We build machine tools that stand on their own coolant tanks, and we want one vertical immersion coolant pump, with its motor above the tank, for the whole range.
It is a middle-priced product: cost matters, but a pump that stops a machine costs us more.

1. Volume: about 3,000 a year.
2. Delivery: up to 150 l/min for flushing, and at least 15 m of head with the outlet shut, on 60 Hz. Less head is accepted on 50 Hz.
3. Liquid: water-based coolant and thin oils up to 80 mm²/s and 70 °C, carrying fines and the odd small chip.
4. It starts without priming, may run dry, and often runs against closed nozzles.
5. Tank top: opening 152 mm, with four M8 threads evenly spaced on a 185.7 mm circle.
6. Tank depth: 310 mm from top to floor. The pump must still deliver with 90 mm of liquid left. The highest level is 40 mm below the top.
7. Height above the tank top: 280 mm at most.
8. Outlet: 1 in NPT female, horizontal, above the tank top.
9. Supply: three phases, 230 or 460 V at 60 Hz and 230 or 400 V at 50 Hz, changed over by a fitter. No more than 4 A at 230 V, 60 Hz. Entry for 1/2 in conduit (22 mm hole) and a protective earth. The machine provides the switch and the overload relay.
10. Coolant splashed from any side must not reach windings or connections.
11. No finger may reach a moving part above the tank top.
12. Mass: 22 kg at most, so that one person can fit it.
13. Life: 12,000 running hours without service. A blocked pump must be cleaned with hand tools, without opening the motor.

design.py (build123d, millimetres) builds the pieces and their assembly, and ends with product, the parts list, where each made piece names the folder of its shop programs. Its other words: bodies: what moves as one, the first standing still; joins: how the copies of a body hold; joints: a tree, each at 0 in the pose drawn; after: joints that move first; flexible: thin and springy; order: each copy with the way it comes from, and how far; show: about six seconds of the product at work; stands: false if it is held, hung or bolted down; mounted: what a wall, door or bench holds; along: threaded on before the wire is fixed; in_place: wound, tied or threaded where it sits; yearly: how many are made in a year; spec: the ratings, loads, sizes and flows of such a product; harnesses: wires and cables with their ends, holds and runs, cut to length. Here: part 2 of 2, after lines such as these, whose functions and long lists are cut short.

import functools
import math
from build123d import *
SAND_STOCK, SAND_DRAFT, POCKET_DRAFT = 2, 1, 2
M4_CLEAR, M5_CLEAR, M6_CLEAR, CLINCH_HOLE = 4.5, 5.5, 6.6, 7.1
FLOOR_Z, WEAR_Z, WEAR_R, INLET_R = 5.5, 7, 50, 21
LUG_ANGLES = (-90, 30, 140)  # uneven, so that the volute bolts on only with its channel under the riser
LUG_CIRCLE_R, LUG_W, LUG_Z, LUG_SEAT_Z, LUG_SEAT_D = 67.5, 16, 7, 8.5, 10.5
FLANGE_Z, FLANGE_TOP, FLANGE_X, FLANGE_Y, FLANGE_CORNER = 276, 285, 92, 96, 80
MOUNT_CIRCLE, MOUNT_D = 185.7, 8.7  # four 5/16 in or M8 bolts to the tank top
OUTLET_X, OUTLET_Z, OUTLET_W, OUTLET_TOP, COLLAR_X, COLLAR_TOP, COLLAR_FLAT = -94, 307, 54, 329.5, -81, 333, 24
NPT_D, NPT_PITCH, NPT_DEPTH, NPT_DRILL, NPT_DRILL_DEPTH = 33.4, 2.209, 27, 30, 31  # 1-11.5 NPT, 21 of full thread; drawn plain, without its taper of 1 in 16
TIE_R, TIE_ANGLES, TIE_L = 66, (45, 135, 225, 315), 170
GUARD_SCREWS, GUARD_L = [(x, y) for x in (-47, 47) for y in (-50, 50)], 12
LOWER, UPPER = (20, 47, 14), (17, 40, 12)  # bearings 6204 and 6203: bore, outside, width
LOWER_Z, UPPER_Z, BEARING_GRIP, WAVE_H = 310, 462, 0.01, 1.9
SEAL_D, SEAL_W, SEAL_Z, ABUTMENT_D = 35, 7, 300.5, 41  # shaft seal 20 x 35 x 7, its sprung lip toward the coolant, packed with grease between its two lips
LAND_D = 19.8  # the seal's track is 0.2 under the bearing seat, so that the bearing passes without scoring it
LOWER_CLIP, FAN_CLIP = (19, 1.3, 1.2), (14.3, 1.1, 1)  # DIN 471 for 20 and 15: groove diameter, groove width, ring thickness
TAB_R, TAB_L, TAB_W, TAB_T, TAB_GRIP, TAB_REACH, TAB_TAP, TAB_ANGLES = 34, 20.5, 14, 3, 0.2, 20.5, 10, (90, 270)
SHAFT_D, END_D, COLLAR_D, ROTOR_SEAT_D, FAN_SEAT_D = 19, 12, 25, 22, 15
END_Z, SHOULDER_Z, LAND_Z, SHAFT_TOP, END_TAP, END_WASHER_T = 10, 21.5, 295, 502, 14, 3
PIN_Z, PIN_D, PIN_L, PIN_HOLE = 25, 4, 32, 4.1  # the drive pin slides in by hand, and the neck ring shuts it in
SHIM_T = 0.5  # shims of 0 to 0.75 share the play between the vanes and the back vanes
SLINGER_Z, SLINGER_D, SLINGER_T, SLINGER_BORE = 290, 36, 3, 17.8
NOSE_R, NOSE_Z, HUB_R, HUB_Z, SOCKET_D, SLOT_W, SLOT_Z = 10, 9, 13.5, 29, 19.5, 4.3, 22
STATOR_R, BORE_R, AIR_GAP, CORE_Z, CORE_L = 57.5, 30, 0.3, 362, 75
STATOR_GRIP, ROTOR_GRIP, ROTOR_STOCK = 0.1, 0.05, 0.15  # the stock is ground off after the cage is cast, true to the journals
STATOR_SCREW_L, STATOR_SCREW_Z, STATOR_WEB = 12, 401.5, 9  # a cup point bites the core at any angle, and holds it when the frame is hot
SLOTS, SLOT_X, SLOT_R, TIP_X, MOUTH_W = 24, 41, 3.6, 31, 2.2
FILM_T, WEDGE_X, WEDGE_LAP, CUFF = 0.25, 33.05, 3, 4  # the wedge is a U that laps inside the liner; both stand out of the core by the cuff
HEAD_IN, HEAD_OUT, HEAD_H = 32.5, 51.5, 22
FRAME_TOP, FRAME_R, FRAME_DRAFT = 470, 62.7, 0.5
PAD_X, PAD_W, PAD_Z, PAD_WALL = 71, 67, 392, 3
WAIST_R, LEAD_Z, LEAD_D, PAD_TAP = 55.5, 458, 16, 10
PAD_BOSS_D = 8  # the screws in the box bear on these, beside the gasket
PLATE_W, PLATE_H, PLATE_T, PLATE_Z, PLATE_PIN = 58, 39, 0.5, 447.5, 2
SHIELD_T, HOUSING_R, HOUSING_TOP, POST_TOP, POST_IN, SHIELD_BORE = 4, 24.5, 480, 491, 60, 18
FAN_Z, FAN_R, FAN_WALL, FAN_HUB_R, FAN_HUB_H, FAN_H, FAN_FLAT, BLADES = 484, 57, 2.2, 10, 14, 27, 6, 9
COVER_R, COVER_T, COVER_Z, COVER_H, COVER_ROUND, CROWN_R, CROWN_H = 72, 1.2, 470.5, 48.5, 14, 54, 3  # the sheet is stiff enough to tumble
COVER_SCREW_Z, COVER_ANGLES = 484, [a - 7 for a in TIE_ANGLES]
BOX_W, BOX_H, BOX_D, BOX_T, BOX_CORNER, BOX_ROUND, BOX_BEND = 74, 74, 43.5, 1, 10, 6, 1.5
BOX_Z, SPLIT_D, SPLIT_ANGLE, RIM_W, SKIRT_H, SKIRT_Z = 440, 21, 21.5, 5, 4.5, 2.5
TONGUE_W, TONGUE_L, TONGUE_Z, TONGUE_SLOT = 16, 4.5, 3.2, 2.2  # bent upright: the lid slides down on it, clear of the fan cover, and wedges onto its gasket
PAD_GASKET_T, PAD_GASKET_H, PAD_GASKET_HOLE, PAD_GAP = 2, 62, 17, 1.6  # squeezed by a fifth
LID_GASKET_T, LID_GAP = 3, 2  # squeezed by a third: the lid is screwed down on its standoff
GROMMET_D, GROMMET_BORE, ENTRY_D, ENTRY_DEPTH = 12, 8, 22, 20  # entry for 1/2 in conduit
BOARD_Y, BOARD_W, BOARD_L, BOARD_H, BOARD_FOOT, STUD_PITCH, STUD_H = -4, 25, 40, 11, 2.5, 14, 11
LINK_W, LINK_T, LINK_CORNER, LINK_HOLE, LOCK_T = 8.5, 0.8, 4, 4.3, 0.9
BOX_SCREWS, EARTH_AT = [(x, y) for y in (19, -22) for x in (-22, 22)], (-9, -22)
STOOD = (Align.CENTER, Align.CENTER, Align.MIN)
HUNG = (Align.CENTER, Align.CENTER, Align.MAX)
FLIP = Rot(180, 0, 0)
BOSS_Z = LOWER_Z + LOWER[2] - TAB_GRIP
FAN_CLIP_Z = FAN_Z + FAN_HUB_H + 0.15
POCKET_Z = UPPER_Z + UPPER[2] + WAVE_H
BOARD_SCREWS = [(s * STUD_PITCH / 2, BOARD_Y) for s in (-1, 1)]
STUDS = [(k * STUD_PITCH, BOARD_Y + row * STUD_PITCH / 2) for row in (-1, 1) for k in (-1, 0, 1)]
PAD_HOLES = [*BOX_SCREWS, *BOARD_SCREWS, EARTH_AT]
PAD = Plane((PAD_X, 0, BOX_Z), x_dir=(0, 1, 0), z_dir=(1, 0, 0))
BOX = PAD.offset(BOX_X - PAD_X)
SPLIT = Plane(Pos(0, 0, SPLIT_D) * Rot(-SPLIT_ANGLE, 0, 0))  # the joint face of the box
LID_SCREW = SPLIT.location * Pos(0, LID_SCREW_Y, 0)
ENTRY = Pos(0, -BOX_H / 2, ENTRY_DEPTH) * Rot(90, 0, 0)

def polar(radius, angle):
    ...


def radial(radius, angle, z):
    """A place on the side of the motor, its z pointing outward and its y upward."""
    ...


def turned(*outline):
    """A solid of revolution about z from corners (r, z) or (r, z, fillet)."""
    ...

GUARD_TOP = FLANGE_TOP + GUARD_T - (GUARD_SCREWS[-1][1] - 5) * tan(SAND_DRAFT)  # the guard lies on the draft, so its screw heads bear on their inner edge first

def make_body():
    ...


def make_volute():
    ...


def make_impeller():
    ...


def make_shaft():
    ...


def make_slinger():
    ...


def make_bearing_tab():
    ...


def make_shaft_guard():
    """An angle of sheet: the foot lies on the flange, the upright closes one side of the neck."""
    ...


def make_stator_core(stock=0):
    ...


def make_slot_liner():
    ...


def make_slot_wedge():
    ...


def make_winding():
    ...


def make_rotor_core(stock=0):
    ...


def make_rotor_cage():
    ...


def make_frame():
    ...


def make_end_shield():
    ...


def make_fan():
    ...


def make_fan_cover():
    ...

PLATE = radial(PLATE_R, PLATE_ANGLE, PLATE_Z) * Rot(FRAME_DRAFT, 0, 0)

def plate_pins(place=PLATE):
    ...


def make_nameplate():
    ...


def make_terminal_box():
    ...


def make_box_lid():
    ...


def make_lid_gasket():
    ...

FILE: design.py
def make_pad_gasket():
    with BuildPart() as gasket:
        with BuildSketch():
            with Locations((0, FRAME_TOP - BOX_Z)):
                RectangleRounded(PAD_W - 1, PAD_GASKET_H, 4, align=(Align.CENTER, Align.MAX))
            with Locations(*PAD_HOLES):
                Circle(PAD_BOSS_D / 2 + 0.5, mode=Mode.SUBTRACT)
            with Locations((0, LEAD_Z - BOX_Z)):
                Circle(PAD_GASKET_HOLE / 2, mode=Mode.SUBTRACT)
        extrude(amount=PAD_GASKET_T)
    return gasket.part


def make_link():
    with BuildPart() as link:
        with BuildSketch():
            RectangleRounded(STUD_PITCH + LINK_W, LINK_W, LINK_CORNER)
            with GridLocations(STUD_PITCH, 0, 2, 1):
                Circle(LINK_HOLE / 2, mode=Mode.SUBTRACT)
        extrude(amount=LINK_T)
    return link.part


# ---- Bought parts

def make_ring(bore, outside, width):
    with BuildPart() as ring:
        Cylinder(outside / 2, width, align=STOOD)
        Hole(bore / 2)
    return ring.part


def make_bearing(bore, outside, width):
    """Inner ring, and outer ring with balls and seals."""
    r, room, w = bore / 2, (outside - bore) / 2, width
    track = [(r + 0.32 * room, 0), (r + 0.32 * room, 0.25 * w), (r + 0.22 * room, 0.5 * w), (r + 0.32 * room, 0.75 * w), (r + 0.32 * room, w)]
    return turned((r, 0), *track, (r, w)), turned((outside / 2, 0), *[(x + 0.02, z) for x, z in track], (outside / 2, w))


def make_screw(d, length, head, high, drive):
    with BuildPart() as screw:
        Cylinder(d / 2, length, align=HUNG)
        if drive == "hexagon":
            with BuildSketch():
                RegularPolygon(head / 2, 6, major_radius=False)
            extrude(amount=high)
            return screw.part
        Cylinder(head / 2, high, align=STOOD)
        fillet(screw.edges().sort_by(Axis.Z)[-1], 0.4 if drive == "cap" else 0.8 * high)
        with BuildSketch(Plane.XY.offset(high)):
            if drive == "cross":
                Rectangle(d, d / 5)
                Rectangle(d / 5, d)
            else:
                RegularPolygon(d * (0.4 if drive == "cap" else 0.33), 6, major_radius=False)
        extrude(amount=-0.6 * high, mode=Mode.SUBTRACT)
    return screw.part


def make_set_screw(d, length):
    with BuildPart() as screw:
        Cylinder(d / 2, length, align=HUNG)
        chamfer(screw.edges().filter_by(GeomType.CIRCLE), 0.6)
        with BuildSketch():
            RegularPolygon(d / 4, 6, major_radius=False)
        extrude(amount=-0.7 * d, mode=Mode.SUBTRACT)
    return screw.part


def make_nut(d, flats, high):
    with BuildPart() as nut:
        with BuildSketch():
            RegularPolygon(flats / 2, 6, major_radius=False)
            Circle(d / 2, mode=Mode.SUBTRACT)
        extrude(amount=high)
    return nut.part


def make_circlip(groove, thick, back, lug):
    with BuildPart() as ring:
        with BuildSketch():
            with Locations((0, 0.2 * back)):
                Circle(groove / 2 + 0.8 * back)
            Rectangle(3 * lug, groove / 2 + lug, align=(Align.CENTER, Align.MAX))
            Circle(groove / 2 + lug, mode=Mode.INTERSECT)
            Circle(groove / 2, mode=Mode.SUBTRACT)
            Rectangle(lug, groove, align=(Align.CENTER, Align.MAX), mode=Mode.SUBTRACT)
            with Locations(*[polar(groove / 2 + lug / 2, a) for a in (-110, -70)]):
                Circle(lug / 4, mode=Mode.SUBTRACT)
        extrude(amount=thick)
    return ring.part


def make_wave_washer(bore=33.2, outside=39.6, thick=0.5):
    wave = (WAVE_H - thick) / 2
    rims = [Edge.make_spline([(*polar(d / 2, a), wave + polar(wave, 3 * a)[0]) for a in range(0, 360, 10)], periodic=True) for d in (bore, outside)]
    with BuildPart() as washer:
        extrude(Face.make_surface_from_curves(*rims), amount=thick, dir=(0, 0, 1))
    return washer.part


def make_shaft_seal():
    r, out = LAND_D / 2, SEAL_D / 2
    return turned((r, 0.7), (r, 0.3), (r + 1.5, 0), (out - 0.5, 0), (out, 0.7), (out, SEAL_W - 0.7), (out - 0.5, SEAL_W), (out - 2, SEAL_W), (out - 2, 2), (r + 2.2, 2), (r + 2.8, 5), (r + 1.6, 6.6), (r, 5), (r + 1.4, 1.6))


def make_grommet():
    r, bore, back = GROMMET_D / 2, GROMMET_BORE / 2, -BOX_T - 2
    return turned((bore, 2), (r + 2, 2, 0.8), (r + 2, 0), (r, 0), (r, -BOX_T), (r + 2, -BOX_T), (r + 2, back, 0.8), (bore, back))


def make_hole_plug():
    r = ENTRY_D / 2
    with BuildPart() as plug:
        add(turned((0, 1.5), (r + 2.25, 1.5, 0.8), (r + 2.25, 0), (r - 0.05, 0), (r - 0.05, -BOX_T), (r + 0.4, -3.8), (r - 0.55, -9), (r - 1.3, -9), (r - 1.3, 0), (0, 0)))
        with Locations((0, 0, -0.8)):
            with PolarLocations(r, 6):
                Box(5, 2, 10, align=HUNG, mode=Mode.SUBTRACT)  # six fingers
    return plug.part


def make_grooved_pin(d, length):
    return turned((0, -length), (d / 2, -length), (d / 2, 0), (0.875 * d, 0), (0.875 * d, 0.6 * d, 0.55 * d), (0, 0.6 * d))


def make_dowel(d, length):
    with BuildPart() as pin:
        Cylinder(d / 2, length, align=STOOD)
        chamfer(pin.edges().filter_by(GeomType.CIRCLE), d / 10)
    return pin.part


def make_terminal_board():
    with BuildPart() as board:
        with BuildSketch():
            with Locations((0, BOARD_Y)):
                RectangleRounded(BOARD_L, BOARD_W, 3)
        extrude(amount=BOARD_H)
        with Locations(*[(*p, BOARD_H) for p in BOARD_SCREWS]):
            CounterBoreHole(M4_CLEAR / 2, 3.75, BOARD_H - BOARD_FOOT)
        with Locations(*[(*p, BOARD_H) for p in STUDS]):
            Cylinder(2, STUD_H, align=STOOD)
    return board.part


if __name__ == "__main__":
    on_box = BOX.location
    on_board = on_box * Pos(0, 0, BOX_T + BOARD_H)
    lower_inner, lower_outer = make_bearing(*LOWER)
    upper_inner, upper_outer = make_bearing(*UPPER)
    liner, wedge, tab, guard, link, plate_pin = make_slot_liner(), make_slot_wedge(), make_bearing_tab(), make_shaft_guard(), make_link(), make_grooved_pin(PLATE_PIN, 5)
    volute_screw, tie_bolt, cover_screw = make_screw(5, 30, 9.5, 2.75, "button"), make_screw(5, TIE_L, 8.5, 5, "cap"), make_screw(5, 8, 11.5, 3, "cross")
    pan_screw, board_screw, guard_screw = make_screw(4, 10, 8, 3.1, "cross"), make_screw(4, 12, 7, 4, "cap"), make_screw(6, GUARD_L, 10, 4, "hexagon")
    washer, lock_washer, nut = make_ring(4.3, 9, 0.8), make_ring(4.1, 7.6, LOCK_T), make_nut(4, 7, 3.2)
    box_screws, earth_screw, nuts = [on_box * Pos(*p, BOX_T) for p in BOX_SCREWS], on_box * Pos(*EARTH_AT, BOX_T + 0.8), [on_board * Pos(*p, LINK_T) for p in STUDS]
    lid_screw, locked = on_box * LID_SCREW * Pos(0, 0, LID_GAP + BOX_T), Pos(0, 0, LOCK_T)
    assembly = Compound(children=[
        Location() * make_body(),  # Body-1
        Location() * make_volute(),  # Volute-1
        *[Pos(*polar(LUG_CIRCLE_R, a), LUG_SEAT_Z) * FLIP * volute_screw for a in LUG_ANGLES],  # Volute screw
        *[Rot(0, 0, a) * Pos(0, 0, FLANGE_TOP) * Rot(-SAND_DRAFT, 0, 0) * guard for a in (0, 180)],  # Shaft guard
        *[Pos(*p, GUARD_TOP) * guard_screw for p in GUARD_SCREWS],  # Guard screw
        Pos(0, 0, SEAL_Z + SEAL_W) * FLIP * make_shaft_seal(),  # Shaft seal-1
        Pos(0, 0, LOWER_Z) * lower_outer,  # Lower bearing outer ring-1
        Pos(0, 0, LOWER_Z) * lower_inner,  # Lower bearing inner ring-1
        Pos(0, 0, LOWER_Z - LOWER_CLIP[2]) * make_circlip(LOWER_CLIP[0], LOWER_CLIP[2], 2.6, 4),  # Bearing circlip-1
        *[Rot(0, 0, a) * Pos(TAB_R, 0, BOSS_Z + TAB_GRIP) * tab for a in TAB_ANGLES],  # Bearing tab
        *[Pos(*polar(TAB_R, a), BOSS_Z + TAB_GRIP + TAB_T) * pan_screw for a in TAB_ANGLES],  # Tab screw
        Location() * make_shaft(),  # Shaft-1
        Pos(0, 0, SLINGER_Z) * make_slinger(),  # Slinger-1
        Pos(-PIN_L / 2, 0, PIN_Z) * Rot(0, 90, 0) * make_dowel(PIN_D, PIN_L),  # Drive pin-1
        Pos(0, 0, SHOULDER_Z - SHIM_T) * make_ring(END_D + 0.06, 18, SHIM_T),  # Shim-1
        Location() * make_impeller(),  # Impeller-1
        Pos(0, 0, NOSE_Z) * FLIP * make_ring(6.4, 17, END_WASHER_T),  # Impeller washer-1
        Pos(0, 0, NOSE_Z - END_WASHER_T) * FLIP * make_screw(6, 16, 10, 4, "hexagon"),  # Impeller screw-1
        Pos(0, 0, CORE_Z) * make_rotor_core(),  # Rotor core-1
        Pos(0, 0, CORE_Z) * make_rotor_cage(),  # Rotor cage-1
        Pos(0, 0, CORE_Z) * make_stator_core(),  # Stator core-1
        *[Rot(0, 0, k * 360 / SLOTS) * Pos(0, 0, CORE_Z - CUFF) * liner for k in range(SLOTS)],  # Slot liner
        *[Rot(0, 0, k * 360 / SLOTS) * Pos(0, 0, CORE_Z - CUFF) * wedge for k in range(SLOTS)],  # Slot wedge
        Pos(0, 0, CORE_Z) * make_winding(),  # Winding-1
        Location() * make_frame(),  # Frame-1
        radial(STATOR_R + STATOR_GRIP / 2 + STATOR_SCREW_L, 0, STATOR_SCREW_Z) * make_set_screw(5, STATOR_SCREW_L),  # Stator screw-1
        Pos(0, 0, UPPER_Z) * upper_outer,  # Upper bearing outer ring-1
        Pos(0, 0, UPPER_Z) * upper_inner,  # Upper bearing inner ring-1
        Pos(0, 0, POCKET_Z - WAVE_H) * make_wave_washer(),  # Wave washer-1
        Location() * make_end_shield(),  # End shield-1
        *[Pos(*polar(TIE_R, a), POST_TOP) * tie_bolt for a in TIE_ANGLES],  # Tie bolt
        Pos(0, 0, FAN_Z) * make_fan(),  # Fan-1
        Pos(0, 0, FAN_CLIP_Z) * Rot(0, 0, 90) * make_circlip(FAN_CLIP[0], FAN_CLIP[2], 2.2, 3.6),  # Fan circlip-1
        Pos(0, 0, COVER_Z) * make_fan_cover(),  # Fan cover-1
        *[radial(COVER_R, a, COVER_SCREW_Z) * cover_screw for a in COVER_ANGLES],  # Cover screw
        PLATE * make_nameplate(),  # Nameplate-1
        *[place * plate_pin for place in plate_pins()],  # Nameplate pin
        PAD.location * make_pad_gasket(),  # Pad gasket-1
        on_box * make_terminal_box(),  # Terminal box-1
        *[place * lock_washer for place in (*box_screws, earth_screw, *nuts, lid_screw)],  # Lock washer
        *[place * locked * pan_screw for place in box_screws],  # Box screw
        on_box * Pos(*EARTH_AT, BOX_T) * washer,  # Earth washer-1
        earth_screw * locked * pan_screw,  # Earth screw-1
        on_box * Pos(0, LEAD_Z - BOX_Z, BOX_T) * make_grommet(),  # Lead grommet-1
        on_box * ENTRY * make_hole_plug(),  # Entry plug-1
        on_box * Pos(0, 0, BOX_T) * make_terminal_board(),  # Terminal board-1
        *[on_box * Pos(*p, BOX_T + BOARD_FOOT) * board_screw for p in BOARD_SCREWS],  # Board screw
        *[on_board * Pos(x, BOARD_Y) * Rot(0, 0, 90) * link for x, _ in STUDS[:3]],  # Link
        *[place * locked * nut for place in nuts],  # Terminal nut
        on_box * LID_SCREW * Pos(0, 0, -BOX_T) * make_ring(4, CLINCH_HOLE, BOX_T + LID_GAP),  # Lid standoff-1
        on_box * SPLIT.location * make_lid_gasket(),  # Lid gasket-1
        on_box * make_box_lid(),  # Box lid-1
        lid_screw * locked * make_screw(4, 6, 8, 3.1, "cross"),  # Lid screw-1
    ])


def copies(name, count):
    return [f"{name}-{k + 1}" for k in range(count)]


def made(name, material, finish, **more):
    return {name: {"folder": name.lower().replace(" ", "_"), "material": material, "finish": finish, **more}}


def thread(d, pitch, place, length, male=False):
    return {"male": male, "d": d, "pitch": pitch, "from": list(place.position), "to": list((place * Pos(0, 0, -length)).position)}


def in_box(x, y, z):
    return list(BOX.from_local_coords((x, y, z)))


def step(names, way, travel):
    return {"put": [names] if isinstance(names, str) else names, "from": list(way), "travel": travel}


UP, DOWN, OUT = (0, 0, 1), (0, 0, -1), (1, 0, 0)
SLANT = (BOX.location * SPLIT.location).z_axis.direction
IRON, BLUE, GREY = "#5e5648 paint", "#a9b4c8 paint", "#9fa3b2 paint"
LOCKS = copies("Lock washer", 12)
# The links stand in delta, for 230 V; laid along the upper row they give star, for 460 V. Switch and overload relay belong to the machine.
LEADS = {  # in the order of the studs: colour, way of the ring, free length, way round the board
    "U1": ("red", 180, 67, [(-14, 16, 20), (-32, 0, 19)]), "V1": ("white", -53, 106, [(14, 22, 22), (32, -5, 21), (22, -25, 16)]), "W1": ("blue", 0, 67, [(14, 16, 19), (32, 0, 17)]),
    "W2": ("blue", 180, 56, [(-14, 20, 15), (-31, 13, 14)]), "U2": ("red", 127, 76, [(-2, 26, 20), (-13, 24, 18)]), "V2": ("white", 0, 56, [(14, 20, 15), (31, 13, 14)])}
RING_Z = BOX_T + BOARD_H + LINK_T  # the rings lift washers and nuts by their own 0.8, which is left out

product = {
    "name": "Vertical immersion coolant pump",
    "yearly": 3000,
    "pieces": {
        **made("Body", "cast iron", IRON, threads=[thread(NPT_D, NPT_PITCH, radial(-OUTLET_X, 180, OUTLET_Z), NPT_DEPTH)]),
        **made("Volute", "cast iron", IRON),
        **made("Impeller", "aluminium A380", "aluminium"),
        **made("Shaft", "steel C45", "#7c7e76 steel"),
        **made("Slinger", "rubber NBR", "black rubber"),
        **made("Bearing tab", "steel DC01", "zinc steel"),
        **made("Shaft guard", "steel DC01", "zinc steel"),
        **made("Rotor core", "electrical steel M400-50A", "blackened steel"),
        **made("Rotor cage", "aluminium A380", "aluminium"),
        **made("Stator core", "electrical steel M400-50A", "varnished steel"),
        **made("Slot liner", "polyester film", "white plastic", flexible=True),
        **made("Slot wedge", "polyester film", "white plastic", flexible=True),
        **made("Winding", "copper winding", "copper"),
        **made("Frame", "aluminium A380", BLUE),
        **made("End shield", "aluminium A380", "aluminium"),
        **made("Fan", "PA6-GF30", "black plastic"),
        **made("Fan cover", "steel DC01", "#b4c2d2 paint"),
        **made("Nameplate", "aluminium 5052-H32", "aluminium"),
        **made("Pad gasket", "rubber NBR", "black rubber"),
        **made("Terminal box", "steel DC01", GREY),
        **made("Lid gasket", "foam", "black rubber"),  # closed-cell nitrile
        **made("Box lid", "steel DC01", GREY),
        **made("Link", "brass C260", "brass"),
        "Lower bearing inner ring": {"bought": "BEARING 6204"},
        "Lower bearing outer ring": {"bought": "BEARING 6204"},
        "Upper bearing inner ring": {"bought": "BEARING 6203"},
        "Upper bearing outer ring": {"bought": "BEARING 6203"},
        "Shaft seal": {"bought": "rotary shaft seal 20 x 35 x 7, type AS, nbr, packed with grease", "material": "rubber", "finish": "black rubber", "grams": 10},
        "Bearing circlip": {"bought": "shaft circlip DIN 471 20 x 1.2, groove 19 x 1.3", "material": "spring steel", "finish": "blackened spring steel", "grams": 1.3},
        "Fan circlip": {"bought": "shaft circlip DIN 471 15 x 1, groove 14.3 x 1.1", "material": "spring steel", "finish": "blackened spring steel", "grams": 0.7},
        "Wave washer": {"bought": "wave spring washer for bearing 6203, 39.6 x 33.2 x 0.5, 3 high when free, 70 N at 1.9", "material": "spring steel", "finish": "bright steel", "grams": 1.4, "flexible": True},
        "Drive pin": {"bought": f"ISO2338 {PIN_D}x{PIN_L}", "material": "stainless steel 304", "finish": "stainless steel"},
        "Shim": {"bought": "shim ring 12 x 18 x 0.5, stainless, DIN 988", "material": "stainless steel 304", "finish": "stainless steel", "grams": 0.6},
        "Impeller washer": {"bought": "heavy washer DIN 7349 M6, 6.4 x 17 x 3, stainless", "material": "stainless steel 304", "finish": "stainless steel", "grams": 4.6},
        "Impeller screw": {"bought": "ISO4017 M6x16", "material": "stainless steel 304", "finish": "stainless steel"},
        "Volute screw": {"bought": "ISO7380 M5x30", "material": "stainless steel 304", "finish": "stainless steel"},
        "Guard screw": {"bought": f"ISO4017 M6x{GUARD_L}", "finish": "zinc steel"},  # also plugs its hole, which opens into the tank
        "Tab screw": {"bought": "ISO7045 M4x10"},
        "Tie bolt": {"bought": f"motor through bolt M5 x {TIE_L}, hexagon socket, 8.8", "material": "bolt steel 23MnB4", "finish": "#b0a078 zinc steel", "grams": 27,
                     "threads": [thread(5, 0.8, Pos(0, 0, 22 - TIE_L), 22, True)]},
        "Cover screw": {"bought": "truss head screw M5 x 8, cross recess", "material": "mild steel", "finish": "zinc steel", "grams": 2.5, "threads": [thread(5, 0.8, Location(), 8, True)]},
        "Nameplate pin": {"bought": "grooved pin 2 x 5, round head, steel, ISO 8746", "material": "mild steel", "finish": "zinc steel", "grams": 0.2},
        "Stator screw": {"bought": f"set screw M5 x {STATOR_SCREW_L}, cup point, ISO 4029", "material": "alloy steel 42CrMo4", "finish": "zinc steel", "grams": 1.3,
                         "threads": [thread(5, 0.8, Location(), STATOR_SCREW_L, True)]},
        "Lock washer": {"bought": "spring lock washer M4, DIN 127 B, 4.1 x 7.6 x 0.9", "material": "spring steel", "finish": "zinc steel", "grams": 0.19},  # drawn pressed flat, without its slit
        "Box screw": {"bought": "ISO7045 M4x10"},
        "Earth screw": {"bought": "ISO7045 M4x10", "finish": "green paint"},
        "Earth washer": {"bought": "ISO7089 M4", "finish": "brass"},
        "Lead grommet": {"bought": "rubber grommet for a 12 mm hole, 12 x 8, 1 mm panel", "material": "rubber", "finish": "black rubber", "grams": 0.8, "flexible": True},
        "Entry plug": {"bought": "hole plug 22 mm, flat head 26.5, panel 0.8 to 3.2", "material": "pa66", "finish": "black plastic", "grams": 1.55},  # until the conduit is fitted
        "Terminal board": {"bought": "motor terminal board 40 x 25, six brass studs M4, 500 V 10 A", "material": "bakelite", "finish": "#3a2a20 plastic", "grams": 28,
                           "threads": [thread(4, 0.7, Pos(*p, BOARD_H + STUD_H), STUD_H, True) for p in STUDS]},
        "Board screw": {"bought": "ISO4762 M4x12"},
        "Terminal nut": {"bought": "ISO4032 M4", "material": "brass", "finish": "brass"},
        "Lid standoff": {"bought": "STANDOFF M4x3"},  # clinched in from behind, so that the lid pulls its head into the sheet
        "Lid screw": {"bought": "ISO7045 M4x6"},
    },
    "bodies": {"body": ["Body-1"],
               "rotor": ["Shaft-1", "Rotor core-1", "Rotor cage-1", "Lower bearing inner ring-1", "Upper bearing inner ring-1", "Bearing circlip-1", "Slinger-1", "Drive pin-1", "Shim-1",
                         "Impeller-1", "Impeller washer-1", "Impeller screw-1", "Fan-1", "Fan circlip-1"]},
    "joins": [["Rotor cage-1", "Rotor core-1", "overmould"],  # cast into the slots
              ["Rotor core-1", "Shaft-1", "press"], ["Stator core-1", "Frame-1", "press"],  # shrink fits: rotor and frame go on hot
              *[[name, "Shaft-1", "press"] for name in ("Lower bearing inner ring-1", "Upper bearing inner ring-1", "Slinger-1", "Fan-1")],
              *[[name, "Shaft-1", "snap"] for name in ("Bearing circlip-1", "Fan circlip-1")],
              ["Shaft seal-1", "Body-1", "press"], ["Lid standoff-1", "Terminal box-1", "press"],
              ["Impeller screw-1", "Shaft-1", "glue"], ["Stator screw-1", "Frame-1", "glue"], *[[name, "Body-1", "glue"] for name in copies("Tab screw", 2) + copies("Guard screw", 4)],  # thread locker
              *[[name, "Frame-1", "press"] for name in copies("Nameplate pin", 2)],
              ["Lid gasket-1", "Terminal box-1", "glue"],  # self-adhesive
              *[[name, "Terminal box-1", "snap"] for name in ("Lead grommet-1", "Entry plug-1")],
              *[[name, other, "glue"] for name in copies("Slot liner", SLOTS) for other in ("Stator core-1", "Winding-1")],  # varnish
              *[[name, "Winding-1", "glue"] for name in copies("Slot wedge", SLOTS)]],
    "joints": [{"name": "spin", "type": "hinge", "on": "body", "moves": "rotor", "at": [0, 0, LOWER_Z], "axis": DOWN}],
    "order": [
        {"group": "stator", "steps": [{"put": ["Stator core-1"]}, step(copies("Slot liner", SLOTS), UP, CORE_L + 10), step(copies("Slot wedge", SLOTS), UP, CORE_L + 15),
                                      {"put": ["Winding-1"], "in_place": "wound"}]},  # coils are wound on formers and drawn in together with the wedges
        {"group": "motor", "steps": [{"put": ["Frame-1"]}, step("@stator", DOWN, 140), step("Stator screw-1", OUT, 22), step("Nameplate-1", PLATE.z_axis.direction, 15),
                                     *[step(name, place.z_axis.direction, 10) for name, place in zip(copies("Nameplate pin", 2), plate_pins())]]},
        {"group": "cage", "steps": [{"put": ["Rotor core-1"]}, step("Rotor cage-1", UP, CORE_L + 20)]},
        {"group": "rotor", "steps": [{"put": ["Shaft-1"]}, step("@cage", UP, 165), step(["Lower bearing inner ring-1", "Lower bearing outer ring-1"], DOWN, 320),
                                     step("Bearing circlip-1", DOWN, 305), step(["Upper bearing inner ring-1", "Upper bearing outer ring-1"], UP, 45)]},
        {"group": "box", "steps": [{"put": ["Terminal box-1"]}, step("Lid standoff-1", -SLANT, 5), step("Lead grommet-1", OUT, 50), step("Entry plug-1", DOWN, 15)]},
        {"put": ["Body-1"]}, step("Shaft seal-1", UP, 40),
        step("Slinger-1", (0, -1, 0), 120), step("@rotor", UP, 330),  # a fork holds the slinger in the neck while the shaft is lowered through it
        *[{"put": [name], "path": [[0, 0, 12], [*polar(50, a), 0]]} for name, a in zip(copies("Bearing tab", 2), TAB_ANGLES)],
        step(copies("Tab screw", 2), UP, 130),
        step("Shaft guard-1", (0, 1, 0), 70), step("Shaft guard-2", (0, -1, 0), 70),
        *[{"put": [name], "path": [[0, 0, 14], [0, 1.2 * y, 0]]} for name, (_, y) in zip(copies("Guard screw", 4), GUARD_SCREWS)],  # in from the side, under the ears
        step("@motor", UP, 180), step("Wave washer-1", UP, 35), step("End shield-1", UP, 45), step(copies("Tie bolt", 4), UP, TIE_L + 5),
        step("Drive pin-1", OUT, 100), step("Shim-1", DOWN, 15), step("Impeller-1", DOWN, 30), step("Impeller washer-1", DOWN, 10), step("Impeller screw-1", DOWN, 20),
        step("Volute-1", DOWN, 30), step(copies("Volute screw", 3), DOWN, 40),
        step("Pad gasket-1", OUT, 10), step("@box", OUT, 10), step("Earth washer-1", OUT, 50), step(LOCKS[:5], OUT, 50), step(copies("Box screw", 4), OUT, 50), step("Earth screw-1", OUT, 50),
        step("Terminal board-1", OUT, 50), step(copies("Board screw", 2), OUT, 50), step(copies("Link", 3), OUT, 40), step(LOCKS[5:-1], OUT, 40), step(copies("Terminal nut", 6), OUT, 40),
        step("Fan-1", UP, 25), step("Fan circlip-1", UP, 20), step("Fan cover-1", UP, 55),
        *[step(name, (*polar(1, a), 0), 12) for name, a in zip(copies("Cover screw", 4), COVER_ANGLES)],
        step("Lid gasket-1", OUT, 50), {"put": ["Box lid-1"], "path": [[0, 0, TONGUE_L], [50, 0, 0]]}, step(LOCKS[-1], SLANT, 10), step("Lid screw-1", SLANT, 10)],
    "harnesses": [{
        "name": "Winding leads", "after": "Link-3",  # they come with the winding, and are drawn through frame and grommet as these go on
        "ends": {"winding": {"on": "Winding-1", "by": "lead", "at": [HEAD_OUT, 0, LEAD_Z - 2], "out": OUT,
                             "pins": {str(k + 1): [HEAD_OUT, (k % 3 - 1) * 2.7, LEAD_Z - 3.5 + k // 3 * 2.7] for k in range(len(LEADS))}},
                 **{name: {"on": "Terminal board-1", "by": "ring M4", "at": in_box(*stud, RING_Z), "out": [0, *polar(1, LEADS[name][1])], "row": OUT} for name, stud in zip(LEADS, STUDS)}},
        "holds": {"fork": {"at": in_box(0, LEAD_Z - BOX_Z, 7), "along": OUT}},
        "runs": [{"via": ["winding", 29, "fork"], "cover": "white sleeve"},
                 *[["fork", length, *[in_box(*p) for p in way], name] for name, (_, _, length, way) in LEADS.items()]],
        "wires": [[name, f"winding.{k + 1}", f"{name}.1", f"AWG20 600 V {LEADS[name][0]}", 2] for k, name in enumerate(LEADS)]}],
    "show": [{"move": {"spin": 360}, "seconds": 2}, {"move": {"spin": 2880}, "seconds": 4, "steady": True}],
    "stands": False,
    "mounted": ["Body-1"],
    "spec": {"size": [None, 2 * FLANGE_Y, COVER_Z + COVER_H + CROWN_H], "grams": 19000, "volts": 230, "watts": 1000,  # three phases, as linked; also 460 V
             "mates": [["Body-1", "1 NPT"], ["Body-1", f"PCD {MOUNT_CIRCLE}"], ["Terminal box-1", "1/2 in conduit"],  # its knockout is 21.8 to 23
                       ["Shaft-1", "shaft seat 6204"], ["Body-1", "housing seat 6204"], ["Shaft-1", "shaft seat 6203"], ["End shield-1", "housing seat 6203"]],
             "loads": [{"joint": "spin", "newton_metres": 2.1}, {"on": "Impeller-1", "newtons": 300, "way": DOWN}, {"on": "Impeller-1", "newtons": 95, "way": OUT}, {"in": "Volute-1", "bar": 1.8}],
             "flows": [{"of": "water", "bar": 1.8, "in": [INLET_R - 5, 0, 2], "out": [OUTLET_X + 5, 0, OUTLET_Z], "bore": 19}]},
}
